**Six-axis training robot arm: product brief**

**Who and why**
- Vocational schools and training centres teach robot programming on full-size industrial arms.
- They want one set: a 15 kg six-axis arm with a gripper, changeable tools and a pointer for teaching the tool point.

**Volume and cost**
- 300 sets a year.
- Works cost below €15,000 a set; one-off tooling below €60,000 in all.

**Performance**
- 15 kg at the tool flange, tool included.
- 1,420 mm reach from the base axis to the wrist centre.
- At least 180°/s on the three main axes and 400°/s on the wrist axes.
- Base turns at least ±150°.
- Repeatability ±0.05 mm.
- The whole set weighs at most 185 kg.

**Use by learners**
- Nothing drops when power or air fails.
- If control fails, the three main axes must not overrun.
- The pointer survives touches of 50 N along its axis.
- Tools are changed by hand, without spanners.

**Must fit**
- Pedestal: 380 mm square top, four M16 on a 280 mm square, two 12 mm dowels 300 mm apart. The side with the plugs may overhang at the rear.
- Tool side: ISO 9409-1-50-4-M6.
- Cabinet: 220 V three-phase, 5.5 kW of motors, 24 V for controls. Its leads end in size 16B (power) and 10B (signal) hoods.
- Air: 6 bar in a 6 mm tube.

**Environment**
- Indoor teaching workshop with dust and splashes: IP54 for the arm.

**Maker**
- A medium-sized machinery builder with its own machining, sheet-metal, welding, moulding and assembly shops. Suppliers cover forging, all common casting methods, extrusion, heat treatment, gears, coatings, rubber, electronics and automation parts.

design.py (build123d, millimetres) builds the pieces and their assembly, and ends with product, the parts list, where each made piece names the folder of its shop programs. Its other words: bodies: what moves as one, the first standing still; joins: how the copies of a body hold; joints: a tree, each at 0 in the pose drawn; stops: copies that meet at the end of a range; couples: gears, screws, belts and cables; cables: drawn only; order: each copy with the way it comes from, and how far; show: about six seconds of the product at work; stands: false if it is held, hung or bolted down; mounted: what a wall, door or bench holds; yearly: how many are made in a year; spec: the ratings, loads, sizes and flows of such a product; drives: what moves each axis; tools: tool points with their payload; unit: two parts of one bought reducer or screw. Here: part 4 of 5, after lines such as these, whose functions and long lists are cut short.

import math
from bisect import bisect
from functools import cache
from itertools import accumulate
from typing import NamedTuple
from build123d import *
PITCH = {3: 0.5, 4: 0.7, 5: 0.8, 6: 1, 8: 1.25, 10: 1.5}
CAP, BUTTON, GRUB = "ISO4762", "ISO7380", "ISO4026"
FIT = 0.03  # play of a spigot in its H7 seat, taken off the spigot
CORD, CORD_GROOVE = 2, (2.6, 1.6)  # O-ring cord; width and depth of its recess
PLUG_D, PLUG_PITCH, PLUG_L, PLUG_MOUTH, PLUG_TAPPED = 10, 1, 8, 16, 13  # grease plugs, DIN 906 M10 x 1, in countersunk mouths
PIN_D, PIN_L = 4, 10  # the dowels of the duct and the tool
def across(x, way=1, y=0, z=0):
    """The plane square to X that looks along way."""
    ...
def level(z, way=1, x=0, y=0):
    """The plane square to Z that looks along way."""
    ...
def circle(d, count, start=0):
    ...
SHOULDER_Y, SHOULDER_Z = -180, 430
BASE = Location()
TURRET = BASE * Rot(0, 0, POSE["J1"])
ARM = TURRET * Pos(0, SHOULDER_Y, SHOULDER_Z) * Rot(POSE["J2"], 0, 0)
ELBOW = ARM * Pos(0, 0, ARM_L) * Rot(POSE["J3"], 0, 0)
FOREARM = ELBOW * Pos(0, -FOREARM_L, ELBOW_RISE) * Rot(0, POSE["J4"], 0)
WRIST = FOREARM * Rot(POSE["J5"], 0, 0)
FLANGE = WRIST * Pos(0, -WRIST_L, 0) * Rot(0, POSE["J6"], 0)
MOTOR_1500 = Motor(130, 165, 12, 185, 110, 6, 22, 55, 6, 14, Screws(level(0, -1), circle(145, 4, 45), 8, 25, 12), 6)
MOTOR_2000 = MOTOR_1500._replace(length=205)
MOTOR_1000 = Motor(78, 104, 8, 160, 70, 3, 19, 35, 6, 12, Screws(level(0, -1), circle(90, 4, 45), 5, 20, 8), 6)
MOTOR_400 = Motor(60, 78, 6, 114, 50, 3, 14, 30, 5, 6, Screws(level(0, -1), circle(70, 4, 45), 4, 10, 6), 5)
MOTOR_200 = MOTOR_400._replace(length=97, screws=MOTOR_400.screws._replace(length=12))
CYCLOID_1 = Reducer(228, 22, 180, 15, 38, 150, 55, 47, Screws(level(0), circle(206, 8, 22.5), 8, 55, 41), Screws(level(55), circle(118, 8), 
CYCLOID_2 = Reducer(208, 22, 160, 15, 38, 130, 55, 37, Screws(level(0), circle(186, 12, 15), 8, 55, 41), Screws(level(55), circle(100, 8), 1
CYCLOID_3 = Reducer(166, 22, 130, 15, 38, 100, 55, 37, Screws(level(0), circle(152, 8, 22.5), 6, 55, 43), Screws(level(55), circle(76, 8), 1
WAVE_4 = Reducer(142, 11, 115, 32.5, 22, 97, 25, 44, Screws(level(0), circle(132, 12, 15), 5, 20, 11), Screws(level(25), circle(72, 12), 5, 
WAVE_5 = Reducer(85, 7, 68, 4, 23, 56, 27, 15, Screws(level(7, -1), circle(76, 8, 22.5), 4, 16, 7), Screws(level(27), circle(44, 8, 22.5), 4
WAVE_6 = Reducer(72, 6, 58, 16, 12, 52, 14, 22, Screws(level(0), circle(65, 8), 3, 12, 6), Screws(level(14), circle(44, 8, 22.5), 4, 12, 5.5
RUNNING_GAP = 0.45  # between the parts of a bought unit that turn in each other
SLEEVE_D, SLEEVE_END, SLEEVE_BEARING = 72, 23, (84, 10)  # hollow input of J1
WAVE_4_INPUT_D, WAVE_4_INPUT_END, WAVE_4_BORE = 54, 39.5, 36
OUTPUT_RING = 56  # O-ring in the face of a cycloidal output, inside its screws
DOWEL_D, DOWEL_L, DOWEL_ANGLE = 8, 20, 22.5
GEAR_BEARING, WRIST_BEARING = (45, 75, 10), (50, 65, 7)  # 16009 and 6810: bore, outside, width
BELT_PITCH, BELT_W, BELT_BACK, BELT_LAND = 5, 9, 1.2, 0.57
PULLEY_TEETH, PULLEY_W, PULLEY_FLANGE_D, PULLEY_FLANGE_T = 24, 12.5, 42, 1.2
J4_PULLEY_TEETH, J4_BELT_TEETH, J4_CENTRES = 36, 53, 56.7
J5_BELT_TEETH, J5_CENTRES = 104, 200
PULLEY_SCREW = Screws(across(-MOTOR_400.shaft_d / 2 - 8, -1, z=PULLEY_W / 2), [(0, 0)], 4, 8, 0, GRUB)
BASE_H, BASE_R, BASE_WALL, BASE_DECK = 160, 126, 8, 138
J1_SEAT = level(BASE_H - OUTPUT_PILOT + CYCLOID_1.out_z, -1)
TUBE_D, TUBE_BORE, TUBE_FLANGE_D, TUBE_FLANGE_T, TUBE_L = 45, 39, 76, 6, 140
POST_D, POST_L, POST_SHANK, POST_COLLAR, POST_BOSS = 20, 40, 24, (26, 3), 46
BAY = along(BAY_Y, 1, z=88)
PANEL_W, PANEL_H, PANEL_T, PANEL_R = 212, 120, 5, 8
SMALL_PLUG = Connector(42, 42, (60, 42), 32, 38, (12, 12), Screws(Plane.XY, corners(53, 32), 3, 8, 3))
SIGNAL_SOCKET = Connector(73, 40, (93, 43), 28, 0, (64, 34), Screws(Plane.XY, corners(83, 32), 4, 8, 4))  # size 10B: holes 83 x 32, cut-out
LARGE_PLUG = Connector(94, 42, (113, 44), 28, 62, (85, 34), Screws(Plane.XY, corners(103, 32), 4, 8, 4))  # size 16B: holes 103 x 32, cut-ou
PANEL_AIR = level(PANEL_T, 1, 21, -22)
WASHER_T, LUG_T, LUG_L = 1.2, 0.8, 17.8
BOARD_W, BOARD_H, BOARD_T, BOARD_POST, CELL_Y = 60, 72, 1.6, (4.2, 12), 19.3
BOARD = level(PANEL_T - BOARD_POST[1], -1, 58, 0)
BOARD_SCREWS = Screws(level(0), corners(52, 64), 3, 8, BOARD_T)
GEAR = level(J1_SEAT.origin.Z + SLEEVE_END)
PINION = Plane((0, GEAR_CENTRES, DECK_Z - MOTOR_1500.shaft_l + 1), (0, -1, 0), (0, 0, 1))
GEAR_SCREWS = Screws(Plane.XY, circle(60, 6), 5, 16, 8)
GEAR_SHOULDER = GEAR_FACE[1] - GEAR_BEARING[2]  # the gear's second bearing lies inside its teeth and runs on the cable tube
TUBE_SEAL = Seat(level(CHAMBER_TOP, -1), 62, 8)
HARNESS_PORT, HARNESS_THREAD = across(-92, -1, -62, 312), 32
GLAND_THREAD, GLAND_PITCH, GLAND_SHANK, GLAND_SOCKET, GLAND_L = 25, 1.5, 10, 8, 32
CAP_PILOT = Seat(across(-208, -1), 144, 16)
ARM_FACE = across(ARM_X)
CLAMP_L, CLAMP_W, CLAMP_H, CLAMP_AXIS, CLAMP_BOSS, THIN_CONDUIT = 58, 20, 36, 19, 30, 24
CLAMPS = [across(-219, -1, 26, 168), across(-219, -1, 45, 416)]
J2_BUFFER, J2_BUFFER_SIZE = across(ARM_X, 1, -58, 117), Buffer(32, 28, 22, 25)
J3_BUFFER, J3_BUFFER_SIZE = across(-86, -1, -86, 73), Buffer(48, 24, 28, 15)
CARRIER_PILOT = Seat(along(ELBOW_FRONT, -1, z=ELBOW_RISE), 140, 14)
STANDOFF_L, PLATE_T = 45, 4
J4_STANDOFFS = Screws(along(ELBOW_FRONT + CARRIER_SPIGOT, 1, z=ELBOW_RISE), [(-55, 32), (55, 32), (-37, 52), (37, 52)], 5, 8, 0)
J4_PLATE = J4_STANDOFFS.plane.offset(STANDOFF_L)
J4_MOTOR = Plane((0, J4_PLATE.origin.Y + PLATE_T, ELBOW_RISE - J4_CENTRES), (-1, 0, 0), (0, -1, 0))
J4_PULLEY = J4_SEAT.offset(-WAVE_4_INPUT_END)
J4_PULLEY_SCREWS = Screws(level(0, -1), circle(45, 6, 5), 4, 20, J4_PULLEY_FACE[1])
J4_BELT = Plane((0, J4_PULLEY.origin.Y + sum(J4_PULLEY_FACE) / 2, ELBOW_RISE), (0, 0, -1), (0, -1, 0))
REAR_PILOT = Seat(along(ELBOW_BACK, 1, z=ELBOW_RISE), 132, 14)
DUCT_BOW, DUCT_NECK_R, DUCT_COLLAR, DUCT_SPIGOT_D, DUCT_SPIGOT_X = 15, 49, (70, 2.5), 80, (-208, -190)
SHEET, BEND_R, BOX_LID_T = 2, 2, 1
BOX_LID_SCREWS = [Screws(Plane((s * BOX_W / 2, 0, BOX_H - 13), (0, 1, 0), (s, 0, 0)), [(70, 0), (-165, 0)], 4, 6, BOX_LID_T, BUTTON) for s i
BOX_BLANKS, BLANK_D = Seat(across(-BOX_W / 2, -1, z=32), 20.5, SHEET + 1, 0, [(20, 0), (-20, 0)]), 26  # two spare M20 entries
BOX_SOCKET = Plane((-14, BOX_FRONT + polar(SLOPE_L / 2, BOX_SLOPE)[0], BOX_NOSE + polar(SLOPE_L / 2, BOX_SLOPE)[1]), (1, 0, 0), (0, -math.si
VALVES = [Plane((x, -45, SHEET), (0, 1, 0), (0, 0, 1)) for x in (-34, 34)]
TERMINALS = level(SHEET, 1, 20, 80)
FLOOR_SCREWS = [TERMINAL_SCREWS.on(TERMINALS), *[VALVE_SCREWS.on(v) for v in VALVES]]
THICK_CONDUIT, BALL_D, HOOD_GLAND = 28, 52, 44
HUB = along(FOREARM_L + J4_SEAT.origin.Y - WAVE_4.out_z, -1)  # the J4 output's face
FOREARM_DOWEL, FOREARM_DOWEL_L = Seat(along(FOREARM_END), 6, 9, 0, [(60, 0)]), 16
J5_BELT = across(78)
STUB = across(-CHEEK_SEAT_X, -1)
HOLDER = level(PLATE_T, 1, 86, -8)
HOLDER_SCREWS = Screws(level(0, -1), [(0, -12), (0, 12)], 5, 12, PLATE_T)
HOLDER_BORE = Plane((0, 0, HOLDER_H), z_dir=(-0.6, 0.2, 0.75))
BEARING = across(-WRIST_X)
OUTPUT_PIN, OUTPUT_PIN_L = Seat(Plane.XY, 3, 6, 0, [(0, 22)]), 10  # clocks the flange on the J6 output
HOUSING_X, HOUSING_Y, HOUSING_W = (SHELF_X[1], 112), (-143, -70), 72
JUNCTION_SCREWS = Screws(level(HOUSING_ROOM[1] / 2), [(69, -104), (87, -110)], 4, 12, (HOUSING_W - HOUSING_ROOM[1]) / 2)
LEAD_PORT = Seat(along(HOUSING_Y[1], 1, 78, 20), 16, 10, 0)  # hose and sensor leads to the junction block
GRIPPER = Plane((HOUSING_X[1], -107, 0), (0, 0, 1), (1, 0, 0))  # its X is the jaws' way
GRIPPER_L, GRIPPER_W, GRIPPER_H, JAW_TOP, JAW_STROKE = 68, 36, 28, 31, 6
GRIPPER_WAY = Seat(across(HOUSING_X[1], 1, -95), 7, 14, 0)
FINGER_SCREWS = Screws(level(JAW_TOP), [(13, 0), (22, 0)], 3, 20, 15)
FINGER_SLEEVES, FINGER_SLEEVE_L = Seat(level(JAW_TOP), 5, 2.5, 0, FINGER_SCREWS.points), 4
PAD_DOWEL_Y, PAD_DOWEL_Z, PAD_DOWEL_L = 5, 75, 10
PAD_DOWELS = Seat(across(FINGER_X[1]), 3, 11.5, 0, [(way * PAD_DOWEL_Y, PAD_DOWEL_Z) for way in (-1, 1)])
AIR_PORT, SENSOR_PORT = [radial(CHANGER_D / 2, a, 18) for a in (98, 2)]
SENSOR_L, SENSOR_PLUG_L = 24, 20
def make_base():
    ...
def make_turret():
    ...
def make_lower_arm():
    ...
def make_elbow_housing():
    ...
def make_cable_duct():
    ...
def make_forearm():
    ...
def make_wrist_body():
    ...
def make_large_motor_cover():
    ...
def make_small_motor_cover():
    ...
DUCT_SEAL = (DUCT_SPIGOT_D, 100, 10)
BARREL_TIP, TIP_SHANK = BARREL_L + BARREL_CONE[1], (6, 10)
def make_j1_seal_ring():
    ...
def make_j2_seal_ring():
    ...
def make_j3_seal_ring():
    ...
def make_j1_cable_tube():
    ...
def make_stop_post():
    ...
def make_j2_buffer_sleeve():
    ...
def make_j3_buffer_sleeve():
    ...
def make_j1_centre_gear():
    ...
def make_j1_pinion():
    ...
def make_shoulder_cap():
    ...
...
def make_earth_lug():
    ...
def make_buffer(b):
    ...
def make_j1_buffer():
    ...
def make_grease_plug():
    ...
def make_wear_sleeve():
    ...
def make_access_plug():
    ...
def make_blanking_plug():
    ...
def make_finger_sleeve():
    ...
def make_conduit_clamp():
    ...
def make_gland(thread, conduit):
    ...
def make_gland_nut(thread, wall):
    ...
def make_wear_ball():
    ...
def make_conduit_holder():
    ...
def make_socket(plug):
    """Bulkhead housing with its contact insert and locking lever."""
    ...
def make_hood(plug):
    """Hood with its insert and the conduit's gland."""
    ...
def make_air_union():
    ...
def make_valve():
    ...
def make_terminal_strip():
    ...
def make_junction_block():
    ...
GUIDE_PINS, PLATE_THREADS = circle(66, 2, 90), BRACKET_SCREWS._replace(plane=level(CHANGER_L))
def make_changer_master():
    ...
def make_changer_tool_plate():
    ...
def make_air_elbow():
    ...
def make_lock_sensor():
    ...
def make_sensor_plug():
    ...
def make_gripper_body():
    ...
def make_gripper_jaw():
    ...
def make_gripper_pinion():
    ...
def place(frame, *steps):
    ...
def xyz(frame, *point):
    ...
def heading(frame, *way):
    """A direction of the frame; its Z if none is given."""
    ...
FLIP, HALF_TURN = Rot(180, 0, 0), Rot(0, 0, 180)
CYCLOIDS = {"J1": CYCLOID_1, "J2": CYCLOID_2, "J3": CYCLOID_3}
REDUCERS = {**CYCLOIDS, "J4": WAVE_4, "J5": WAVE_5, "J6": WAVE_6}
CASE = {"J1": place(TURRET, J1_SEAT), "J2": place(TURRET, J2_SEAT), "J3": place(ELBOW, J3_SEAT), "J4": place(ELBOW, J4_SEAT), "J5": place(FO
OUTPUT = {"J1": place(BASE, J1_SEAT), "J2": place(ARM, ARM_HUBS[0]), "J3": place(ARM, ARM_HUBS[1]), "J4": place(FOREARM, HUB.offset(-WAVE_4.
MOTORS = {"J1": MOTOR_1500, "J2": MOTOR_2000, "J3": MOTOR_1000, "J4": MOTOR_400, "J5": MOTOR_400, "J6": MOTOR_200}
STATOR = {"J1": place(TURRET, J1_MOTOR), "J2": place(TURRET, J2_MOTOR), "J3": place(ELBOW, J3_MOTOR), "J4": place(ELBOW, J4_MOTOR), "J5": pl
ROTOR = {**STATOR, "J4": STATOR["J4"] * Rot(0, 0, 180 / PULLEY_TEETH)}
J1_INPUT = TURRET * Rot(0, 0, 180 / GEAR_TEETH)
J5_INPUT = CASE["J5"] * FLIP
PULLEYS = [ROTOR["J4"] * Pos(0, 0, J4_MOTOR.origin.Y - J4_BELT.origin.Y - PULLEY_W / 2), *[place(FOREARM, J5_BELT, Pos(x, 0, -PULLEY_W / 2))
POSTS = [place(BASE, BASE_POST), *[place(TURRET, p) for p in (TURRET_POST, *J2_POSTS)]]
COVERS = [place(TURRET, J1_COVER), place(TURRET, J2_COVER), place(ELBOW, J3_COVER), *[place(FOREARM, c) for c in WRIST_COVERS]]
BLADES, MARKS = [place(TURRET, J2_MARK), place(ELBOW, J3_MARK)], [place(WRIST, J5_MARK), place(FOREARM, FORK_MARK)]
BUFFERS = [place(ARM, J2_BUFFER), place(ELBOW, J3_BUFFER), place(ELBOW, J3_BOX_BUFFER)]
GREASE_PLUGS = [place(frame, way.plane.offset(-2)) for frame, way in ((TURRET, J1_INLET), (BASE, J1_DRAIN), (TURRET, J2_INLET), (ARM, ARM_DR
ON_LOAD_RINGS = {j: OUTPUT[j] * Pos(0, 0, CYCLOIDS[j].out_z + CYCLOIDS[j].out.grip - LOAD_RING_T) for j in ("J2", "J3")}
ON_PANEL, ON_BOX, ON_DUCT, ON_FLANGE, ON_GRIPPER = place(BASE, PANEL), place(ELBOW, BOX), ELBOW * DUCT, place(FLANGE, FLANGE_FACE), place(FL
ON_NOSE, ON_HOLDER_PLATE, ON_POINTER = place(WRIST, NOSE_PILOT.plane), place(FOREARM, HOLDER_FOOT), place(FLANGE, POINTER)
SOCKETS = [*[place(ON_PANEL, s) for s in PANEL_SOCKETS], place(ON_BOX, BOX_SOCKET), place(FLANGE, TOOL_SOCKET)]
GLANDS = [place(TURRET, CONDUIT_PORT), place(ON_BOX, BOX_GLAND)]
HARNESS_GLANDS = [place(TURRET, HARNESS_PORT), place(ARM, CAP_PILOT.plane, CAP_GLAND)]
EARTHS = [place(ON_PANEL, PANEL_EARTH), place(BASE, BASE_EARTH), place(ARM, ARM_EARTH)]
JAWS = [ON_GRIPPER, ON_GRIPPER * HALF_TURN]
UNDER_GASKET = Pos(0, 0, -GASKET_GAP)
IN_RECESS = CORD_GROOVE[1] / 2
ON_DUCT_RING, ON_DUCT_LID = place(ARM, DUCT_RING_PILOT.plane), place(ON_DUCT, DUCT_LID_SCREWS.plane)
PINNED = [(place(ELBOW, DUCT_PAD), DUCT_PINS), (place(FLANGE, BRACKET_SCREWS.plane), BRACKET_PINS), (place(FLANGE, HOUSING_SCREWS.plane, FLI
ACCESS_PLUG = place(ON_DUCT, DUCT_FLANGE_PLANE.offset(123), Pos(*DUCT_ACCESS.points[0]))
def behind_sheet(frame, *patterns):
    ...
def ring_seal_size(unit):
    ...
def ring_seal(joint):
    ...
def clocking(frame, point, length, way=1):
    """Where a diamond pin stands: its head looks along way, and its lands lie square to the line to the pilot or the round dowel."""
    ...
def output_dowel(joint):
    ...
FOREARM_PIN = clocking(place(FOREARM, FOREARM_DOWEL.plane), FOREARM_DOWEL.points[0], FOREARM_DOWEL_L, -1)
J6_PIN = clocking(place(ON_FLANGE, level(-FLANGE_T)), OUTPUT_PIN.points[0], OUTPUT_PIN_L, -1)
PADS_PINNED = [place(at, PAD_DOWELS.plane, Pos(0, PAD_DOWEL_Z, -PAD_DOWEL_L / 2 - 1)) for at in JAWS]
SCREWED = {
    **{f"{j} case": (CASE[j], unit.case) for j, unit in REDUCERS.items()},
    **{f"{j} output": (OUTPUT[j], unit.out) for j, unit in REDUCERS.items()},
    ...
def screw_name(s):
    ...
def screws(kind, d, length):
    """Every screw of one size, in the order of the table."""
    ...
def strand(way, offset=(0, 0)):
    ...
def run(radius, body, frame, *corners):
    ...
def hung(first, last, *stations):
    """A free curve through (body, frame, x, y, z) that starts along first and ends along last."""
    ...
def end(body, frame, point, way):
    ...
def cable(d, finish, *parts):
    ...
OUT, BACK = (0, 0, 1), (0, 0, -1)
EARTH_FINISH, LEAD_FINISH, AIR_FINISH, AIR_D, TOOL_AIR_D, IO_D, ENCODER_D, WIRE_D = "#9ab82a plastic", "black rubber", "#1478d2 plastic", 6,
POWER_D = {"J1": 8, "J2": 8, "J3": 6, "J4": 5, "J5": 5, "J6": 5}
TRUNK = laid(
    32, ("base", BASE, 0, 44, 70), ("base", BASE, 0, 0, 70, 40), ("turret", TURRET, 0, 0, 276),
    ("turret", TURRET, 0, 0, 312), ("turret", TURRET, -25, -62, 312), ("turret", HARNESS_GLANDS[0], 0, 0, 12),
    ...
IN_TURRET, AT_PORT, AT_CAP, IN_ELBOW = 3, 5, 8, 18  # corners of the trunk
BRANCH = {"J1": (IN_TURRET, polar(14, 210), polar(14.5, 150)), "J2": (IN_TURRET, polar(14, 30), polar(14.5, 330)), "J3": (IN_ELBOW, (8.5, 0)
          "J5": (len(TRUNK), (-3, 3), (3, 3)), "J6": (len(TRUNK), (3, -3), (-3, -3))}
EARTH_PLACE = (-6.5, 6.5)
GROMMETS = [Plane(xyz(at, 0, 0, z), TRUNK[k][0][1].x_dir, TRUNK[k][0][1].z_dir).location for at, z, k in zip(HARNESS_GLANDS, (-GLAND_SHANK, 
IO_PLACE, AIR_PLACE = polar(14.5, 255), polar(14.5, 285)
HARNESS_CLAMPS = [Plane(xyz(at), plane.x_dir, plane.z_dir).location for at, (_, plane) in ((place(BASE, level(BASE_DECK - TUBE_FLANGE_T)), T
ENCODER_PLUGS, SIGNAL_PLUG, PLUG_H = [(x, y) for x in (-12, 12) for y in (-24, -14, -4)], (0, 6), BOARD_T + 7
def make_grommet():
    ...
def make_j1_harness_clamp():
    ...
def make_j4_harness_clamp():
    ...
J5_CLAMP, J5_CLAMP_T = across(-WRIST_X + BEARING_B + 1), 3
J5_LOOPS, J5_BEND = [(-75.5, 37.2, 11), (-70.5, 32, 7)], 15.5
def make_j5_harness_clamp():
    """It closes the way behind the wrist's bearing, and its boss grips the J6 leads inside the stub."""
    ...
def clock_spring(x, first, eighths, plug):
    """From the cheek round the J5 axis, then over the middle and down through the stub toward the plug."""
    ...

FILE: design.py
def motor_end(joint, k):
    """From the trunk to the motor's power plug (k = 0) or encoder plug (k = 1)."""
    m = MOTORS[joint]
    x, y, z = plug_points(m)[k]
    front, back, side = (x, y, z + m.plug), (x, y, z - m.plug), (x + m.plug / 2, y, z)
    at, s = STATOR[joint], 1 - 2 * k
    if joint == "J1":
        return end("turret", at, front, BACK)
    if joint == "J2":
        return run(24, "turret", TURRET, (7 * s, -12.3, 286), (7 * s, -12.3, 312), (-14 + 7 * s, -110, 318), (-14 + 7 * s, SHOULDER_Y - y, 346), (36, SHOULDER_Y - y, 352)) + end("turret", at, front, BACK)
    if joint == "J3":
        return run(19, "elbow", ELBOW, (-88, -112 - 5 * k, 149 + 11 * k), (-66 + 5 * k, -112 - 5 * k, 149 + 11 * k), (-64 + 5 * k, -100, 124), (-41 + 6 * k, -92, 100), (-38 + 5 * k, -73, 69), (-20 + 7 * k, -54, 42), (-20 + 7 * k, -52, y), (20, -x, y)) + end("elbow", at, front, BACK)
    if joint == "J4":
        return run(15, "elbow", ELBOW, (-88, -106 + 5 * k, 165 - 11 * k), (-66, -106 + 5 * k, 165 - 11 * k), (-60 + 4 * k, -92, 134 - 8 * k), (-x - 2, -76, J4_MOTOR.origin.Z - y), (-x - 1, -60, J4_MOTOR.origin.Z - y)) + end("elbow", at, front, BACK)
    if joint == "J5":
        return end("forearm", at, side, (-1, 0, 0))
    turn = clock_spring(*J5_LOOPS[k], at * Pos(*side))
    cheek = run(16, "forearm", FOREARM, (-4, 345, -3 * s), (-4, 325, -3 * s), (J5_LOOPS[k][0], 256, -3 * s), (J5_LOOPS[k][0], 150, -3 * s))
    return cheek + turn + end("wrist", at, (side[0] + 11, y, z), (-1, 0, 0)) + end("wrist", at, side, (-1, 0, 0))


def motor_cables(n, joint):
    leaves, *offsets = BRANCH[joint]
    starts = end("base", SOCKETS[0], (14 * (n % 3 - 1), 10 * (n // 3) - 5, -12), BACK), end("base", place(ON_PANEL, BOARD), (*ENCODER_PLUGS[n], PLUG_H), OUT)
    return [cable(d, LEAD_FINISH, starts[k], strand(TRUNK[:leaves], offsets[k]), motor_end(joint, k)) for k, d in enumerate((POWER_D[joint], ENCODER_D))]


def to_gland(s):
    return run(19, "turret", TURRET, (-14, 4 * s, 286), (-14, 4 * s, 318 + 4 * s), (-53, 26, 318 + 4 * s), (-72, 62, 318 + 4 * s), (-116, 62, 318 + 4 * s))


def threaded(stations, offset):
    """A strand inside a conduit, which starts at offset from its middle and doesn't twist."""
    side, out = Vector(offset), []
    for body, point, way in stations:
        side = (side - Vector(way) * side.dot(Vector(way))).normalized() * side.length
        out.append([body, [round(v, 3) for v in Vector(point) + side], way])
    return out


def hood_mouth(k, plug):
    return SOCKETS[k] * Pos(0, 0, plug.base_h + plug.hood_h + 14)


def backward(way):
    return [-v for v in way]


HOLDER_EYE, HOODS = place(ON_HOLDER_PLATE, HOLDER, HOLDER_BORE), [hood_mouth(2, LARGE_PLUG), hood_mouth(3, SMALL_PLUG)]
HOOD_NECK = HOOD_GLAND - 14
CLAMP_EYES = [place(ARM, c, Pos(0, 0, CLAMP_AXIS)) for c in CLAMPS]
ARM_DOWN = heading(ARM, *BACK)
# The box's gland looks toward the lower arm and meets it beyond J3 = -148: while the dress pack is on, the controller ends J3 at -140 and the second J3 buffer backs it up. The bare arm has its whole range.
THIN_RUN = [
    *end("elbow", GLANDS[1], (0, 0, 10), OUT),
    *hung(heading(GLANDS[1]), ARM_DOWN, ("elbow", GLANDS[1], 0, 0, GLAND_L), ("elbow", ELBOW, -266, 60, 266), ("elbow", ELBOW, -380, 93, 161), ("arm", ARM, -347, 101, 573), ("arm", ARM, -266, 62, 494), ("arm", CLAMP_EYES[1], 0, -CLAMP_W / 2, 0)),
    *hung(ARM_DOWN, ARM_DOWN, ("arm", CLAMP_EYES[1], 0, CLAMP_W / 2, 0), ("arm", ARM, -229, 38, 297), ("arm", CLAMP_EYES[0], 0, -CLAMP_W / 2, 0)),
    *hung(ARM_DOWN, heading(GLANDS[0], *BACK), ("arm", CLAMP_EYES[0], 0, CLAMP_W / 2, 0), ("arm", ARM, -240, 70, 30), ("turret", TURRET, -326, -58, 420), ("turret", TURRET, -345, -31, 402), ("turret", TURRET, -342, 43, 346), ("turret", TURRET, -299, 74, 319), ("turret", GLANDS[0], 0, 0, GLAND_L)),
    *end("turret", GLANDS[0], (0, 0, 10), BACK)]
SLACK_LOOP = hung(
    heading(HOODS[0]), heading(HOLDER_EYE), ("elbow", HOODS[0], 0, 0, HOOD_NECK), ("elbow", BASE, -58, -833, 1374), ("forearm", BASE, -176, -826, 1183), ("forearm", BASE, -127, -688, 1070), ("forearm", BASE, -56, -572, 995),
    ("forearm", BASE, -13, -576, 916), ("forearm", BASE, -13, -656, 875), ("forearm", BASE, -32, -704, 894), ("forearm", BASE, -60, -727, 924), ("forearm", HOLDER_EYE, 0, 0, 0))
TOOL_LOOP = hung(
    heading(HOLDER_EYE), heading(HOODS[1], *BACK), ("forearm", HOLDER_EYE, 0, 0, 0), ("forearm", BASE, -200, -790, 996), ("forearm", BASE, -312, -866, 1006), ("forearm", BASE, -370, -916, 1066), ("flange", BASE, -374, -973, 1102), ("flange", BASE, -307, -1008, 1235), ("flange", BASE, -233, -952, 1242), ("flange", HOODS[1], 0, 0, HOOD_NECK))
THIN_UP = [[body, point, backward(way)] for body, point, way in THIN_RUN[::-1]]
THICK_RUN = [*end("elbow", HOODS[0], (0, 0, 0), OUT), *SLACK_LOOP, *TOOL_LOOP[1:], *end("flange", HOODS[1], (0, 0, 0), BACK)]
WEAR_BALLS = [Plane(SLACK_LOOP[k][1], z_dir=SLACK_LOOP[k][2]).location * Rot(0, 0, latch) for k, latch in ((3, 200), (6, 5))]
AIR_ELBOW, SENSOR = place(ON_FLANGE, AIR_PORT), place(ON_FLANGE, SENSOR_PORT)
GRIPPER_BACK = GRIPPER.origin.Y + GRIPPER_W / 2


def to_junction(at, first, start, *points):
    """A lead that hangs through points, enters the tool housing's port at (x, z) and ends on the junction block."""
    x, z = at
    return hung(first, heading(FLANGE, 0, -1, 0), start, *[("flange", FLANGE, *p) for p in (*points, (x, HOUSING_Y[1] + 2, z))]) + end("flange", FLANGE, (x, -92, z), (0, -1, 0))


def lug_end(body, k, x=12):
    return end(body, EARTHS[k], (x, 0, WASHER_T + 2), (-1, 0, 0))


CABLES = [
    *[c for n, joint in enumerate(MOTORS) for c in motor_cables(n, joint)],
    cable(IO_D, LEAD_FINISH, end("base", SOCKETS[1], (-14, 0, -12), BACK), strand(TRUNK[:IN_TURRET], IO_PLACE), to_gland(1), threaded(THIN_UP[:-1], (0, 0, 4)),
          run(19, "elbow", ON_BOX, (-62, 59, 28), (-42, 59, 28), (8, 80, 44), (8, 80, 18))),
    cable(AIR_D, AIR_FINISH, end("base", place(ON_PANEL, PANEL_AIR), (0, 0, -14), BACK), strand(TRUNK[:IN_TURRET], AIR_PLACE), to_gland(-1), threaded(THIN_UP[:-1], (0, 0, -4)),
          run(19, "elbow", ON_BOX, (-62, 51, 28), (-3, 51, 28), (-3, -45, 11), (20, -45, 11))),
    cable(IO_D, LEAD_FINISH, run(20, "base", ON_PANEL, (-10, -6, PANEL_T - 12), (-10, -6, -44), (58, -6, -44), (58, -6, BOARD.origin.Z - PLUG_H))),
    cable(WIRE_D, EARTH_FINISH, run(10, "base", ON_PANEL, (-50, 30, PANEL_T - 12), (-50, 30, -28), (18, -3, -28), (18, -3, -WASHER_T - 2), (18, 18, -WASHER_T - 2))),
    cable(WIRE_D, EARTH_FINISH, end("base", SOCKETS[0], (-36, -8, -12), BACK), lug_end("base", 1, 40), lug_end("base", 1)),
    cable(WIRE_D, EARTH_FINISH, end("base", SOCKETS[0], (-36, 8, -12), BACK), strand(TRUNK[:AT_CAP + 1], EARTH_PLACE), strand([TRUNK[AT_CAP + 1][:1]], EARTH_PLACE), lug_end("arm", 2, LUG_L + 2), lug_end("arm", 2)),
    cable(THICK_CONDUIT, "black plastic", strand(TRUNK[AT_PORT:AT_CAP + 1])),
    cable(THIN_CONDUIT, "black plastic", THIN_RUN),
    cable(AIR_D, AIR_FINISH, run(19, "elbow", ON_BOX, (20.5, -62, 11), (-20.5, -62, 11))),
    *[cable(WIRE_D, LEAD_FINISH, run(10, "elbow", ON_BOX, (x, 71, 10), (x, 50, 10), (v.origin.X - 24, 40, 10), (v.origin.X - 24, 21, 10))) for x, v in zip((-7, 33), VALVES)],
    *[cable(TOOL_AIR_D, AIR_FINISH, run(19, "elbow", ON_BOX, (v.origin.X, -80, 11), (v.origin.X, -190, 11)), end("elbow", SOCKETS[2], (v.origin.X / 2, 0, -12), OUT)) for v in VALVES],
    cable(IO_D, LEAD_FINISH, run(19, "elbow", ON_BOX, (41, 80, 18), (41, 80, 46), (10, -120, 40), (-14, -170, 14)), end("elbow", SOCKETS[2], (0, 0, -12), OUT)),
    cable(THICK_CONDUIT, "black plastic", THICK_RUN),
    *[cable(d, finish, threaded(THICK_RUN, [5 * v for v in heading(HOODS[0], *at, 0)])) for (d, finish), at in zip(((IO_D, LEAD_FINISH), *[(TOOL_AIR_D, AIR_FINISH)] * 2), circle(2, 3))],
    cable(ENCODER_D, LEAD_FINISH, run(14, "flange", FLANGE, (38, -94, 4), (70, -94, 0), (72, -98, 14))),
    cable(TOOL_AIR_D, AIR_FINISH, run(14, "flange", FLANGE, (38, -91, -2.5), (72, -91, -5), (90, GRIPPER_WAY.plane.origin.Y, 0), tuple(GRIPPER_WAY.plane.origin))),
    cable(TOOL_AIR_D, AIR_FINISH, run(14, "flange", FLANGE, (38, -97, -2.5), (62, -97, -5), (85, -112, -5), (85, -112, 14))),
    cable(AIR_D, AIR_FINISH, to_junction((75, 21), heading(AIR_ELBOW, 1, 0, 0), ("flange", AIR_ELBOW, 8, 0, 9), (32, -33, 50), (53, -41, 39), (69, -52, 27))),
    cable(WIRE_D, LEAD_FINISH, to_junction((81, 22.5), heading(SENSOR), ("flange", SENSOR, 0, 0, SENSOR_L + SENSOR_PLUG_L), (98, -10, 14), (84, -12, 30), (92, -38, 31), (84, -55, 25))),

    cable(WIRE_D, "#6a3226 plastic", to_junction((80, 16.5), heading(FLANGE, 0, 1, 0), ("flange", FLANGE, 135, GRIPPER_BACK, 30), (142, -74, 30), (132, -62, 29), (108, -54, 22), (87, -55, 17))),
]


if __name__ == "__main__":
    post, large_cover, large_gasket, wrist_gasket, mark, blade = make_stop_post(), make_large_motor_cover(), make_large_cover_gasket(), make_wrist_gasket(), make_zero_mark(), make_zero_pointer()
    assembly = Compound(children=[
        BASE * make_base(),  # Base-1
        place(BASE, level(BASE_DECK)) * make_j1_cable_tube(),  # J1 cable tube-1
        place(BASE, level(BASE_DECK + IN_RECESS)) * make_o_ring(TUBE_D),  # Tube O-ring-1
        HARNESS_CLAMPS[0] * make_j1_harness_clamp(),  # J1 harness clamp-1
        *[OUTPUT[j] * Pos(0, 0, unit.out_z - IN_RECESS) * make_o_ring(OUTPUT_RING) for j, unit in CYCLOIDS.items()],  # Output O-ring
        *[at * post for at in POSTS],  # Stop post
        POSTS[0] * Pos(0, 0, POST_COLLAR[1]) * make_j1_buffer(),  # J1 buffer-1
        *[at * make_grease_plug() for at in GREASE_PLUGS],  # Grease plug
        place(BASE, BAY) * make_panel_gasket(),  # Panel gasket-1
        ON_PANEL * make_connector_panel(),  # Connector panel-1
        SOCKETS[0] * make_socket(LARGE_PLUG),  # Power socket-1
        SOCKETS[1] * make_socket(SIGNAL_SOCKET),  # Signal socket-1
        place(ON_PANEL, PANEL_AIR) * make_air_union(),  # Air union-1
        *[at * Pos(0, 0, z) * make_lock_washer() for at in EARTHS for z in (0, WASHER_T + LUG_T)],  # Lock washer
        *[at * Pos(0, 0, WASHER_T) * make_earth_lug() for at in EARTHS],  # Earth lug
        *[place(ON_PANEL, BOARD, Pos(*p, -BOARD_POST[1])) * make_board_post() for p in BOARD_SCREWS.points],  # Board standoff
        place(ON_PANEL, BOARD) * make_battery_board(),  # Battery board-1

        TURRET * make_turret(),  # Turret-1
        CASE["J1"] * make_reducer_case(CYCLOID_1),  # J1 reducer case-1
        OUTPUT["J1"] * make_cycloid_carrier(CYCLOID_1),  # J1 reducer carrier-1
        place(J1_INPUT, J1_SEAT) * make_j1_input_sleeve(),  # J1 reducer input-1
        place(J1_INPUT, GEAR) * make_j1_centre_gear(),  # J1 centre gear-1
        place(BASE, GEAR.offset(GEAR_SHOULDER)) * make_bearing_ring(GEAR_BEARING, True),  # J1 bearing inner ring-1
        place(J1_INPUT, GEAR.offset(GEAR_SHOULDER)) * make_bearing_ring(GEAR_BEARING, False),  # J1 bearing outer ring-1
        place(TURRET, PINION) * make_j1_pinion(),  # J1 pinion-1
        CASE["J1"] * make_j1_seal_ring(),  # J1 seal ring-1
        ring_seal("J1") * make_lip_seal(*ring_seal_size(CYCLOID_1)),  # J1 lip seal-1
        place(TURRET, TUBE_SEAL.plane.offset(-TUBE_SEAL.depth)) * make_lip_seal(TUBE_D, TUBE_SEAL.d, TUBE_SEAL.depth),  # Tube lip seal-1
        *[CASE["J1"] * Pos(0, 0, z) * make_o_ring(CYCLOID_1.body_d) for z in (-IN_RECESS, CYCLOID_1.flange_t + IN_RECESS)],  # J1 O-ring
        STATOR["J1"] * make_motor_stator(MOTOR_1500),  # J1 motor stator-1
        STATOR["J1"] * make_motor_brake(MOTOR_1500),  # J1 motor brake-1
        STATOR["J1"] * make_motor_encoder(MOTOR_1500),  # J1 motor encoder-1
        ROTOR["J1"] * make_motor_rotor(MOTOR_1500),  # J1 motor rotor-1
        *[STATOR[j] * Pos(0, 0, IN_RECESS) * make_o_ring(MOTOR_1500.pilot_d) for j in ("J1", "J2")],  # Large motor O-ring
        *[at * UNDER_GASKET * large_gasket for at in COVERS[:2]],  # Large cover gasket
        *[at * large_cover for at in COVERS[:2]],  # Large motor cover

        CASE["J2"] * make_reducer_case(CYCLOID_2),  # J2 reducer case-1
        OUTPUT["J2"] * make_cycloid_carrier(CYCLOID_2),  # J2 reducer carrier-1
        ROTOR["J2"] * make_input_gear(MOTOR_2000),  # J2 reducer input-1
        CASE["J2"] * make_j2_seal_ring(),  # J2 seal ring-1
        ring_seal("J2") * make_lip_seal(*ring_seal_size(CYCLOID_2)),  # J2 lip seal-1
        *[CASE["J2"] * Pos(0, 0, z) * make_o_ring(CYCLOID_2.body_d) for z in (-IN_RECESS, CYCLOID_2.flange_t + IN_RECESS)],  # J2 O-ring
        STATOR["J2"] * make_motor_stator(MOTOR_2000),  # J2 motor stator-1
        STATOR["J2"] * make_motor_brake(MOTOR_2000),  # J2 motor brake-1
        STATOR["J2"] * make_motor_encoder(MOTOR_2000),  # J2 motor encoder-1
        ROTOR["J2"] * make_motor_rotor(MOTOR_2000),  # J2 motor rotor-1
        *[output_dowel(j) * make_diamond_pin(DOWEL_D, DOWEL_L) for j in CYCLOIDS],  # Output dowel
        *[at * mark for at in MARKS],  # Zero mark
        *[at * blade for at in BLADES],  # Zero pointer
        *[at * make_grommet() for at in GROMMETS],  # Harness grommet
        *[at * make_gland(HARNESS_THREAD, THICK_CONDUIT) for at in HARNESS_GLANDS],  # Harness gland
        HARNESS_GLANDS[1] * make_gland_nut(HARNESS_THREAD, 4),  # Harness gland nut-1
        *[at * make_gland(GLAND_THREAD, THIN_CONDUIT) for at in GLANDS],  # Conduit gland

        ARM * make_lower_arm(),  # Lower arm-1
        ON_LOAD_RINGS["J2"] * make_j2_load_ring(),  # J2 load ring-1
        ON_LOAD_RINGS["J3"] * make_j3_load_ring(),  # J3 load ring-1
        place(ARM, CAP_PILOT.plane.offset(-IN_RECESS)) * make_o_ring(CAP_PILOT.d),  # Cap O-ring-1
        place(ARM, CAP_PILOT.plane) * make_shoulder_cap(),  # Shoulder cap-1
        place(ARM, ARM_FACE) * make_arm_gasket(),  # Arm gasket-1
        place(ARM, ARM_FACE) * make_arm_lid(),  # Arm lid-1
        ON_DUCT_RING * make_duct_ring(),  # Duct ring-1
        ON_DUCT_RING * Pos(0, 0, DUCT_SEAL[2] + 1) * FLIP * make_lip_seal(*DUCT_SEAL),  # Duct lip seal-1
        BUFFERS[0] * make_buffer(J2_BUFFER_SIZE),  # J2 buffer-1
        BUFFERS[0] * make_j2_buffer_sleeve(),  # J2 buffer sleeve-1
        *[place(ARM, at) * make_conduit_clamp() for at in CLAMPS],  # Conduit clamp

        ELBOW * make_elbow_housing(),  # Elbow housing-1
        CASE["J3"] * make_reducer_case(CYCLOID_3),  # J3 reducer case-1
        OUTPUT["J3"] * make_cycloid_carrier(CYCLOID_3),  # J3 reducer carrier-1
        ROTOR["J3"] * make_input_gear(MOTOR_1000),  # J3 reducer input-1
        CASE["J3"] * make_j3_seal_ring(),  # J3 seal ring-1
        ring_seal("J3") * make_lip_seal(*ring_seal_size(CYCLOID_3)),  # J3 lip seal-1
        *[CASE["J3"] * Pos(0, 0, z) * make_o_ring(CYCLOID_3.body_d) for z in (-IN_RECESS, CYCLOID_3.flange_t + IN_RECESS)],  # J3 O-ring
        STATOR["J3"] * make_motor_stator(MOTOR_1000),  # J3 motor stator-1
        STATOR["J3"] * make_motor_brake(MOTOR_1000),  # J3 motor brake-1
        STATOR["J3"] * make_motor_encoder(MOTOR_1000),  # J3 motor encoder-1
        ROTOR["J3"] * make_motor_rotor(MOTOR_1000),  # J3 motor rotor-1
        STATOR["J3"] * Pos(0, 0, IN_RECESS) * make_o_ring(MOTOR_1000.pilot_d),  # Small motor O-ring-1
        COVERS[2] * UNDER_GASKET * make_small_cover_gasket(),  # Small cover gasket-1
        COVERS[2] * make_small_motor_cover(),  # Small motor cover-1
        *[at * make_buffer(J3_BUFFER_SIZE) for at in BUFFERS[1:]],  # J3 buffer
        *[at * make_j3_buffer_sleeve() for at in BUFFERS[1:]],  # J3 buffer sleeve
        place(ELBOW, REAR_PILOT.plane) * make_elbow_rear_cover(),  # Elbow rear cover-1
        place(ELBOW, REAR_PILOT.plane.offset(-IN_RECESS)) * make_o_ring(REAR_PILOT.d),  # Rear O-ring-1
        ON_DUCT * make_cable_duct(),  # Cable duct-1
        place(ON_DUCT, across(DUCT_SPIGOT_X[0] + 1)) * make_wear_sleeve(),  # Wear sleeve-1
        ACCESS_PLUG * make_access_plug(),  # Access plug-1
        *[at * Pos(*pins.points[0], -PIN_L / 2) * make_dowel(PIN_D, PIN_L) for at, pins in PINNED],  # Locating dowel
        *[clocking(at, pins.points[1], PIN_L) * make_diamond_pin(PIN_D, PIN_L) for at, pins in PINNED],  # Diamond pin
        ON_DUCT_LID * make_duct_gasket(),  # Duct gasket-1
        ON_DUCT_LID * make_duct_lid(),  # Duct lid-1

        place(ELBOW, CARRIER_PILOT.plane) * make_j4_carrier(),  # J4 carrier-1
        CASE["J4"] * make_reducer_case(WAVE_4, -27.5, WAVE_4_INPUT_D),  # J4 reducer case-1
        OUTPUT["J4"] * make_flexspline(WAVE_4, -25),  # J4 flexspline-1
        CASE["J4"] * make_j4_wave_generator(),  # J4 wave generator-1
        place(ELBOW, J4_PULLEY) * make_j4_pulley(),  # J4 pulley-1
        *[place(ELBOW, J4_STANDOFFS.plane, Pos(*p)) * make_standoff() for p in J4_STANDOFFS.points],  # Motor standoff
        place(ELBOW, J4_PLATE) * make_j4_motor_plate(),  # J4 motor plate-1
        *[STATOR[j] * make_motor_stator(MOTOR_400) for j in ("J4", "J5")],  # Wrist motor stator
        *[STATOR[j] * make_motor_brake(MOTOR_400) for j in ("J4", "J5")],  # Wrist motor brake
        *[STATOR[j] * make_motor_encoder(MOTOR_400) for j in ("J4", "J5")],  # Wrist motor encoder
        *[ROTOR[j] * make_motor_rotor(MOTOR_400) for j in ("J4", "J5")],  # Wrist motor rotor
        *[at * make_motor_pulley() for at in PULLEYS],  # Small pulley
        place(ELBOW, J4_BELT) * make_belt(J4_PULLEY_TEETH, PULLEY_TEETH, J4_CENTRES, J4_BELT_TEETH),  # J4 belt-1
        place(FOREARM, HUB) * make_j4_hub(),  # J4 hub-1
        place(FOREARM, HUB) * make_j4_cable_tube(),  # J4 cable tube-1
        HARNESS_CLAMPS[1] * make_j4_harness_clamp(),  # J4 harness clamp-1
        FOREARM_PIN * make_diamond_pin(FOREARM_DOWEL.d, FOREARM_DOWEL_L),  # Forearm dowel-1

        FOREARM * make_forearm(),  # Forearm-1
        CASE["J5"] * make_reducer_case(WAVE_5, -1, MOTOR_400.shaft_d),  # J5 reducer case-1
        OUTPUT["J5"] * make_flexspline(WAVE_5, 1),  # J5 flexspline-1
        J5_INPUT * make_j5_wave_generator(),  # J5 wave generator-1
        STATOR["J5"] * make_j5_motor_plate(),  # J5 motor plate-1
        place(FOREARM, J5_BELT) * make_belt(PULLEY_TEETH, PULLEY_TEETH, J5_CENTRES, J5_BELT_TEETH),  # J5 belt-1
        place(FOREARM, STUB) * make_j5_bearing_stub(),  # J5 bearing stub-1
        place(FOREARM, BEARING) * make_bearing_ring(WRIST_BEARING, True),  # J5 bearing inner ring-1
        place(WRIST, BEARING) * make_bearing_ring(WRIST_BEARING, False),  # J5 bearing outer ring-1
        *[at * UNDER_GASKET * wrist_gasket for at in COVERS[3:]],  # Wrist gasket
        COVERS[3] * make_belt_cover(),  # Belt cover-1
        COVERS[4] * make_cable_cover(),  # Cable cover-1

        WRIST * make_wrist_body(),  # Wrist body-1
        WRIST * make_wrist_cap(),  # Wrist cap-1
        place(WRIST, J5_CLAMP) * make_j5_harness_clamp(),  # J5 harness clamp-1
        ON_NOSE * make_j6_ring(),  # J6 ring-1
        CASE["J6"] * make_reducer_case(WAVE_6, -13, WAVE_6.hole - 2 * RUNNING_GAP),  # J6 reducer case-1
        OUTPUT["J6"] * make_flexspline(WAVE_6, -12, OUTPUT_PIN),  # J6 flexspline-1
        ROTOR["J6"] * make_j6_wave_generator(),  # J6 wave generator-1
        STATOR["J6"] * make_motor_stator(MOTOR_200),  # J6 motor stator-1
        STATOR["J6"] * make_motor_brake(MOTOR_200),  # J6 motor brake-1
        STATOR["J6"] * make_motor_encoder(MOTOR_200),  # J6 motor encoder-1
        ROTOR["J6"] * make_motor_rotor(MOTOR_200),  # J6 motor rotor-1
        ON_FLANGE * make_tool_flange(),  # Tool flange-1
        J6_PIN * make_diamond_pin(OUTPUT_PIN.d, OUTPUT_PIN_L),  # Flange dowel-1

        ON_BOX * make_box_foot(),  # Box foot-1
        ON_BOX * make_valve_box(),  # Valve box-1
        SOCKETS[2] * make_socket_plate(),  # Socket plate-1
        *[at * make_clinch_nut(3) for at in behind_sheet(ON_BOX, *FLOOR_SCREWS)],  # Clinch nut M3
        *[at * make_clinch_nut(4) for at in behind_sheet(ON_BOX, *BOX_LID_SCREWS, LARGE_PLUG.screws.on(BOX_SOCKET))],  # Clinch nut M4
        ON_BOX * make_box_lid(),  # Box lid-1
        *[place(ON_BOX, at) * make_valve() for at in VALVES],  # Solenoid valve
        place(ON_BOX, TERMINALS) * make_terminal_strip(),  # Terminal strip-1
        GLANDS[1] * make_gland_nut(GLAND_THREAD, SHEET),  # Gland nut-1
        *[place(ON_BOX, BOX_BLANKS.plane, Pos(*p)) * make_blanking_plug() for p in BOX_BLANKS.points],  # Blanking plug
        SOCKETS[2] * make_socket(LARGE_PLUG),  # Box socket-1
        SOCKETS[2] * make_hood(LARGE_PLUG),  # Box hood-1
        ON_HOLDER_PLATE * make_holder_plate(),  # Holder plate-1
        place(ON_HOLDER_PLATE, HOLDER) * make_conduit_holder(),  # Conduit holder-1
        *[at * make_wear_ball() for at in WEAR_BALLS],  # Wear ball

        ON_FLANGE * make_changer_master(),  # Changer master-1
        ON_FLANGE * make_changer_tool_plate(),  # Changer tool plate-1
        AIR_ELBOW * make_air_elbow(),  # Air elbow-1
        SENSOR * make_lock_sensor(),  # Lock sensor-1
        SENSOR * make_sensor_plug(),  # Sensor plug-1
        FLANGE * make_tool_bracket(),  # Tool bracket-1
        FLANGE * make_tool_housing(),  # Tool housing-1
        FLANGE * make_housing_front(),  # Housing front-1
        FLANGE * make_junction_block(),  # Junction block-1
        place(FLANGE, LEAD_PORT.plane) * make_tool_grommet(),  # Tool grommet-1
        SOCKETS[3] * make_socket(SMALL_PLUG),  # Tool socket-1
        SOCKETS[3] * make_hood(SMALL_PLUG),  # Tool hood-1
        ON_GRIPPER * make_gripper_body(),  # Gripper body-1
        *[at * make_gripper_jaw() for at in JAWS],  # Gripper jaw
        ON_GRIPPER * make_gripper_pinion(),  # Gripper pinion-1
        *[at * make_finger() for at in JAWS],  # Finger
        *[at * Pos(*p, JAW_TOP - FINGER_SLEEVE_L / 2) * make_finger_sleeve() for at in JAWS for p in FINGER_SLEEVES.points],  # Centring sleeve
        *[at * make_finger_pad() for at in JAWS],  # Finger pad
        *[at * Pos(-PAD_DOWEL_Y, 0, -PAD_DOWEL_L / 2) * make_dowel(PAD_DOWELS.d, PAD_DOWEL_L) for at in PADS_PINNED],  # Pad dowel
        *[clocking(at, (PAD_DOWEL_Y, 0), PAD_DOWEL_L, -1) * make_diamond_pin(PAD_DOWELS.d, PAD_DOWEL_L) for at in PADS_PINNED],  # Pad diamond pin
        ON_POINTER * make_pointer_block(),  # Pointer block-1
        ON_POINTER * make_pointer_barrel(),  # Pointer barrel-1
        ON_POINTER * Pos(0, 0, BARREL_TIP) * make_pointer_tip(),  # Pointer tip-1

        *screws(CAP, 3, 8),  # Cap screw M3x8
        *screws(CAP, 3, 10),  # Cap screw M3x10
        *screws(CAP, 3, 12),  # Cap screw M3x12
        *screws(CAP, 3, 20),  # Cap screw M3x20
        *screws(CAP, 3, 25),  # Cap screw M3x25
        *screws(CAP, 4, 8),  # Cap screw M4x8
        *screws(CAP, 4, 10),  # Cap screw M4x10
        *screws(CAP, 4, 12),  # Cap screw M4x12
        *screws(CAP, 4, 16),  # Cap screw M4x16
        *screws(CAP, 4, 20),  # Cap screw M4x20
        *screws(CAP, 4, 30),  # Cap screw M4x30
        *screws(CAP, 4, 35),  # Cap screw M4x35
        *screws(CAP, 5, 6),  # Cap screw M5x6
        *screws(CAP, 5, 8),  # Cap screw M5x8
        *screws(CAP, 5, 12),  # Cap screw M5x12
        *screws(CAP, 5, 16),  # Cap screw M5x16
        *screws(CAP, 5, 20),  # Cap screw M5x20
        *screws(CAP, 5, 40),  # Cap screw M5x40
        *screws(CAP, 6, 16),  # Cap screw M6x16
        *screws(CAP, 6, 25),  # Cap screw M6x25
        *screws(CAP, 6, 35),  # Cap screw M6x35
        *screws(CAP, 6, 55),  # Cap screw M6x55
        *screws(CAP, 8, 25),  # Cap screw M8x25
        *screws(CAP, 8, 35),  # Cap screw M8x35
        *screws(CAP, 8, 45),  # Cap screw M8x45
        *screws(CAP, 8, 55),  # Cap screw M8x55
        *screws(CAP, 10, 35),  # Cap screw M10x35
        *screws(CAP, 10, 40),  # Cap screw M10x40
        *screws(BUTTON, 4, 6),  # Button screw M4x6
        *screws(BUTTON, 4, 8),  # Button screw M4x8
        *screws(BUTTON, 4, 12),  # Button screw M4x12
        *screws(GRUB, 4, 8),  # Set screw M4x8
        *screws(GRUB, 6, 8),  # Set screw M6x8
    ])

# ---------------------------------------------------------------- product

GREY, BLACK, ORANGE, OLIVE = "#c4c8c8 paint", "#17181a paint", "#d98a12 paint", "#5e5c40 paint"
ANODISED, BLACK_STEEL, RUBBER, BLACK_PLASTIC = "aluminium", "blackened steel", "black rubber", "black plastic"
CAST_ALLOY, BAR_ALLOY, SHEET_ALLOY, GEAR_STEEL, SHEET_STEEL = "aluminium A356", "aluminium 6061-T6", "aluminium 5052-H32", "alloy steel 42CrMo4", "steel DC01"
MADE = [
    ("cast iron", GREY, ["Base", "Turret"]),
    (CAST_ALLOY, GREY, ["Lower arm", "Elbow housing", "Cable duct", "Forearm", "Wrist body", "Large motor cover", "Small motor cover"]),
    (BAR_ALLOY, GREY, ["J1 seal ring", "J2 seal ring", "J3 seal ring", "Shoulder cap", "Duct ring", "Elbow rear cover", "J4 carrier", "J4 hub", "Belt cover", "Cable cover", "Wrist cap"]),
    (BAR_ALLOY, ANODISED, ["J4 pulley", "J4 cable tube", "Zero mark", "Finger", "Finger pad", "Pointer block", "Pointer barrel"]),
    (BAR_ALLOY, BLACK, ["J6 ring", "Tool bracket", "Tool housing", "Housing front"]),
    (GEAR_STEEL, "steel", ["J1 centre gear", "J1 pinion"]),
    ("steel C45", BLACK_STEEL, ["J1 cable tube", "J5 bearing stub", "Tool flange", "Pointer tip"]),
    (GEAR_STEEL, BLACK_STEEL, ["Stop post", "J2 buffer sleeve", "J3 buffer sleeve"]),
    ("structural steel S355", BLACK_STEEL, ["J2 load ring", "J3 load ring"]),
    ("mild steel S235", BLACK_STEEL, ["Zero pointer"]),
    ("mild steel S235", GREY, ["Connector panel"]),
    (SHEET_STEEL, GREY, ["Arm lid", "Duct lid"]),
    (SHEET_STEEL, ORANGE, ["Valve box", "Socket plate", "Box foot"]),
    (SHEET_STEEL, BLACK, ["Box lid"]),
    ("mild steel S235", "zinc steel", ["J4 motor plate", "J5 motor plate", "Holder plate"]),
    ("rubber NBR", RUBBER, ["Panel gasket", "Large cover gasket", "Small cover gasket", "Arm gasket", "Duct gasket", "Wrist gasket"]),
    ("FR4", "green", ["Battery board"]),
]
pieces = {name: {"folder": name.lower().replace(" ", "_"), "material": material, "finish": finish} for material, finish, names in MADE for name in names}


def thread(plane, d, depth, male=False, pitch=None, at=(0, 0)):
    return {"male": male, "d": d, "pitch": pitch or PITCH[d], "from": xyz(plane.location, *at, 0), "to": xyz(plane.location, *at, -depth)}


def tapped(*patterns):
    return [thread(s.plane, s.d, s.tapped, at=p) for s in patterns for p in s.points]


def bought(name, material, finish, grams, threads=()):
    return {"bought": name, "material": material, "finish": finish, "grams": grams, **({"threads": threads} if threads else {})}


def motor(name, m, rating, grams):
    unit = f"AC servo motor 220 V {rating}, 3000 rpm and 6000 at most, with 24 V brake, absolute encoder and shaft oil seal"
    shares = (("stator", "steel", BLACK, 0.5), ("brake", "steel", BLACK, 0.22), ("encoder", "PBT", BLACK_PLASTIC, 0.04), ("rotor", "steel", "steel", 0.24))
    return {f"{name} motor {part}": bought(unit, material, finish, round(share * grams), tapped(end_screw(m, m.end_thread)) if part == "rotor" else ()) for part, material, finish, share in shares}


def reducer(joint, name, parts, grams, input_threads=()):
    threads = ((), tapped(REDUCERS[joint].out), input_threads)
    return {f"{joint} {part}": bought(name, "steel", GREY if part.endswith("case") and joint in CYCLOIDS else "steel", g, t) for part, g, t in zip(parts, grams, threads)}


def lip_seal(d, outer, w):
    return bought(f"rotary shaft seal {d} x {outer} x {w}, type A, NBR", "rubber NBR", RUBBER, round(0.003 * w * (outer**2 - d**2) / 2.5))


def diamond_pin(d, length):
    return bought(f"diamond dowel pin {d} x {length}, hardened and ground, press-fit shank p6, head {d - FIT:g}", "steel", "steel", round(0.0047 * d * d * length, 1))


CYCLOID_PARTS, WAVE_PARTS = ("reducer case", "reducer carrier", "reducer input"), ("reducer case", "flexspline", "wave generator")
CHANGER, GRIPPER_UNIT, J5_BEARING = "pneumatic tool changer 20 kg, locked by spring, ISO 9409-1-50-4-M6", "parallel gripper 140 N: twin air cylinder with rack set and jaw sensor, closed by spring, 6 mm a jaw", "thin-section ball bearing 6810-2RS 50 x 65 x 7"
J1_BEARING = "ball bearing 16009 45 x 75 x 10"
BOX_CONNECTOR, TOOL_CONNECTOR = "heavy-duty connector set size 16B, signal and air modules, locking levers", "heavy-duty connector set size 1M, signal and air modules, locking levers"
pieces |= {
    **motor("J1", MOTOR_1500, "1.5 kW 4.8 N m", 7000), **motor("J2", MOTOR_2000, "2 kW 6.4 N m", 8000), **motor("J3", MOTOR_1000, "1 kW 3.2 N m", 3500),
    **motor("Wrist", MOTOR_400, "400 W 1.27 N m", 1700), **motor("J6", MOTOR_200, "200 W 0.64 N m", 1200),
    **reducer("J1", "hollow cycloidal reducer 33.5:1, 490 N m, with main bearing", CYCLOID_PARTS, (5700, 7400, 800), tapped(GEAR_SCREWS.on(level(-SLEEVE_END, -1)))),
    **reducer("J2", "cycloidal reducer 153:1, 784 N m, with main bearing", CYCLOID_PARTS, (5000, 6000, 350)),
    **reducer("J3", "cycloidal reducer 121:1, 412 N m, with main bearing", CYCLOID_PARTS, (3200, 3000, 300)),
    # The J4 bearing carries the forearm alone: 125 N m with full payload at rest, about 300 in a hard start
    **reducer("J4", "hollow strain wave reducer size 32, 50:1, 76 N m, with oil seals and crossed roller bearing for 580 N m", WAVE_PARTS, (1830, 630, 690), tapped(J4_PULLEY_SCREWS.on(level(-WAVE_4_INPUT_END)))),
    **reducer("J5", "strain wave reducer 80:1, 44 N m, with oil seals and crossed roller bearing", WAVE_PARTS, (390, 210, 170)),
    **reducer("J6", "strain wave reducer 50:1, 21 N m, with oil seals and crossed roller bearing", WAVE_PARTS, (200, 160, 130)),
    **{f"{j} lip seal": lip_seal(*ring_seal_size(unit)) for j, unit in CYCLOIDS.items()},
    **{f"{j} O-ring": {"bought": f"ORING {unit.body_d}x{CORD}"} for j, unit in CYCLOIDS.items()},

    # Cap screws are of class 12.9, and all screws but the earth screws go in with thread-locking compound.
    # At 38 kN each, the M10 output screws pass 2280 N m at J2 and 1730 at J3 by friction, and press on the arm with 110 MPa under their load rings.
    **{screw_name(s): {"bought": f"{s.kind} M{s.d}x{s.length}", "finish": "zinc steel"} for _, s in SCREWED.values()},
    "Tube lip seal": lip_seal(TUBE_D, TUBE_SEAL.d, TUBE_SEAL.depth),
    "Duct lip seal": lip_seal(*DUCT_SEAL),
    "Large motor O-ring": {"bought": f"ORING {MOTOR_1500.pilot_d}x{CORD}"},
    "Small motor O-ring": {"bought": f"ORING {MOTOR_1000.pilot_d}x{CORD}"},
    "Output O-ring": {"bought": f"ORING {OUTPUT_RING}x{CORD}"},
    "Tube O-ring": {"bought": f"ORING {TUBE_D}x{CORD}"},
    "Cap O-ring": {"bought": f"ORING {CAP_PILOT.d}x{CORD}"},
    "Rear O-ring": {"bought": f"ORING {REAR_PILOT.d}x{CORD}"},
    "Grease plug": bought("taper screw plug DIN 906 M10 x 1, hexagon socket 5", "steel", "zinc steel", 4, [thread(Plane.XY, PLUG_D, PLUG_L, True, PLUG_PITCH)]),
    "Wear sleeve": bought("thin-walled shaft sleeve for an 80 mm seal track", "stainless steel 304", "steel", 8),
    "Access plug": bought("tapered rubber plug for a 10 hole, 30 long", "rubber", RUBBER, 3),
    "Blanking plug": bought("blind rubber grommet for an M20 entry", "rubber", "#e08a20 plastic", 2),
    "Locating dowel": {"bought": f"ISO2338 {PIN_D}x{PIN_L}"},
    "Diamond pin": diamond_pin(PIN_D, PIN_L),
    "Flange dowel": diamond_pin(OUTPUT_PIN.d, OUTPUT_PIN_L),
    "Centring sleeve": bought("centring sleeve 5 x 4 for an M3 gripper screw", "stainless steel 304", "steel", 0.4),
    "Output dowel": diamond_pin(DOWEL_D, DOWEL_L),
    "Forearm dowel": diamond_pin(FOREARM_DOWEL.d, FOREARM_DOWEL_L),
    "Pad dowel": {"bought": f"ISO2338 {PAD_DOWELS.d}x{PAD_DOWEL_L}"},
    "Pad diamond pin": diamond_pin(PAD_DOWELS.d, PAD_DOWEL_L),
    "Lock washer": bought("spring lock washer M5, DIN 127 B, 5.1 x 9.2 x 1.2", "zinc steel", "zinc steel", 0.4),
    "Earth lug": bought("insulated ring lug for an M5 earth screw, 2.5 mm2", "copper, tinned", "tin", 0.9),
    "Board standoff": {"bought": f"STANDOFF M3x{BOARD_POST[1]}"},
    "Motor standoff": bought(f"hexagon standoff M5 x {STANDOFF_L}, male and female", "steel", "zinc steel", 18, [thread(Plane.XY, J4_STANDOFFS.d, J4_STANDOFFS.length, True), *tapped(STANDOFF_THREAD)]),
    "Small pulley": bought(f"timing pulley HTD 5M, {PULLEY_TEETH} teeth, bore 14 with keyway", "aluminium", ANODISED, 32, [thread(PULLEY_SCREW.plane, PULLEY_SCREW.d, PULLEY_SCREW.length)]),
    "J4 belt": bought(f"timing belt HTD 5M, {BELT_W} wide, {J4_BELT_TEETH * BELT_PITCH} long", "rubber", RUBBER, 10),
    "J5 belt": bought(f"timing belt HTD 5M, {BELT_W} wide, {J5_BELT_TEETH * BELT_PITCH} long", "rubber", RUBBER, 19),
    "J5 bearing inner ring": bought(J5_BEARING, "steel", "steel", 28),
    "J5 bearing outer ring": bought(J5_BEARING, "steel", "steel", 24),
    "J1 bearing inner ring": bought(J1_BEARING, "steel", "steel", 95),
    "J1 bearing outer ring": bought(J1_BEARING, "steel", "steel", 75),
    "J1 buffer": bought("polyurethane tube 28 x 20, 34 long, 90 Shore A", "rubber", "#a9ab62 plastic", 12),
    "J2 buffer": bought("polyurethane buffer ring 32 x 28, stretched over a 22 core, 90 Shore A", "rubber", "#a9ab62 plastic", 13),
    "J3 buffer": bought("polyurethane buffer ring 48 x 24, stretched over a 28 core, 90 Shore A", "rubber", "#a9ab62 plastic", 32),
    "Harness grommet": bought("split rubber cable clamp insert for an M32 gland, nine cables", "rubber", RUBBER, 6),
    "Harness gland": bought("swivel conduit gland M32 x 1.5 for 28 mm corrugated conduit, with sealing washer", "PA6", BLACK_PLASTIC, 30, [thread(Plane.XY, HARNESS_THREAD, GLAND_SHANK, True, GLAND_PITCH)]),
    "Harness gland nut": bought("gland lock nut M32 x 1.5", "PA6", BLACK_PLASTIC, 6, [thread(level(-4), HARNESS_THREAD, 6, pitch=GLAND_PITCH)]),
    "J1 harness clamp": bought("split rubber cable clamp insert for a 39 bore, fifteen cables", "rubber", RUBBER, 16),
    "J4 harness clamp": bought("split rubber cable clamp insert for a 23 bore, four cables", "rubber", RUBBER, 7),
    "J5 harness clamp": bought("split rubber cable clamp insert for a 61 bore, two cables", "rubber", RUBBER, 14),
    "Tool grommet": bought("rubber grommet for a 16 hole", "rubber", RUBBER, 1),
    "Clinch nut M3": {"bought": "CLINCH M3"},
    "Clinch nut M4": {"bought": "CLINCH M4"},
    "Conduit clamp": bought("conduit clamp for 24 mm corrugated conduit", "PA6", BLACK_PLASTIC, 32),
    "Conduit gland": bought("conduit gland M25 x 1.5 for 24 mm corrugated conduit", "PA6", BLACK_PLASTIC, 20, [thread(Plane.XY, GLAND_THREAD, GLAND_SHANK, True, GLAND_PITCH)]),
    "Gland nut": bought("gland lock nut M25 x 1.5", "PA6", BLACK_PLASTIC, 4, [thread(level(-SHEET), GLAND_THREAD, 6, pitch=GLAND_PITCH)]),
    "Conduit holder": bought("ball-swivel holder for 28 mm corrugated conduit", "PA6", BLACK_PLASTIC, 120, tapped(HOLDER_SCREWS)),
    "Wear ball": bought("split protector ball that clips into the corrugations of 28 mm conduit", "PA6", BLACK_PLASTIC, 35),
    "Power socket": bought("heavy-duty bulkhead connector size 16B with earthed frame: three modules of 3 contacts, 40 A 400 V, and one of 12 contacts, 10 A 250 V", "aluminium", "#8d9092 paint", 260),
    "Signal socket": bought("heavy-duty bulkhead connector size 10B, 42 contacts, 10 A 250 V", "aluminium", "#8d9092 paint", 170),
    "Box socket": bought(BOX_CONNECTOR, "aluminium", "#8d9092 paint", 190),
    "Box hood": bought(BOX_CONNECTOR, "aluminium", "#6f7274 paint", 260),
    "Tool socket": bought(TOOL_CONNECTOR, "aluminium", "#8d9092 paint", 90),
    "Tool hood": bought(TOOL_CONNECTOR, "aluminium", "#6f7274 paint", 140),
    "Air union": bought("bulkhead push-in union for 6 mm tube", "brass", "chrome", 18, [thread(Plane.XY, AIR_UNION_D, 14, True, 1)]),
    "Solenoid valve": bought("pneumatic solenoid valve 3/2, normally closed, with through supply, M5, 24 V DC 2.5 W", "aluminium", ANODISED, 120),
    "Terminal strip": bought("terminal strip, 8 ways, 24 V 10 A", "PA6", "#9a9a96 plastic", 40),
    "Junction block": bought("sensor and air junction block, 4 ways, 24 V", "PA6", BLACK_PLASTIC, 30, tapped(JUNCTION_SCREWS)),
    "Changer master": bought(CHANGER, "aluminium", OLIVE, 480, [thread(AIR_PORT.offset(-0.5), 5, 8), thread(SENSOR_PORT.offset(-0.5), 8, 8, pitch=1)]),
    "Changer tool plate": bought(CHANGER, "aluminium", OLIVE, 220, tapped(PLATE_THREADS)),
    "Air elbow": bought("push-in elbow M5 for 6 mm tube", "brass", "chrome", 6, [thread(level(-0.5), 5, 4, True)]),
    "Lock sensor": bought("inductive sensor M8 x 1 with lit plug, 24 V", "steel", "steel", 12, [thread(level(-0.5), 8, 7.5, True, 1)]),
    "Sensor plug": bought("inductive sensor M8 x 1 with lit plug, 24 V", "PA6", "#d89a20 plastic", 3),
    "Gripper body": bought(GRIPPER_UNIT, "aluminium", OLIVE, 150),
    "Gripper pinion": bought(GRIPPER_UNIT, "steel", "steel", 2),
    "Gripper jaw": bought(GRIPPER_UNIT, "steel", "steel", 45, tapped(FINGER_SCREWS)),
}

bodies = {name: [] for name in ("base", "turret", "arm", "elbow", "forearm", "wrist", "flange", "jaw_1", "jaw_2", "jaw_pinion", "j1_input", "j4_input", "j5_input", *[f"j{k}_rotor" for k in range(1, 7)])}
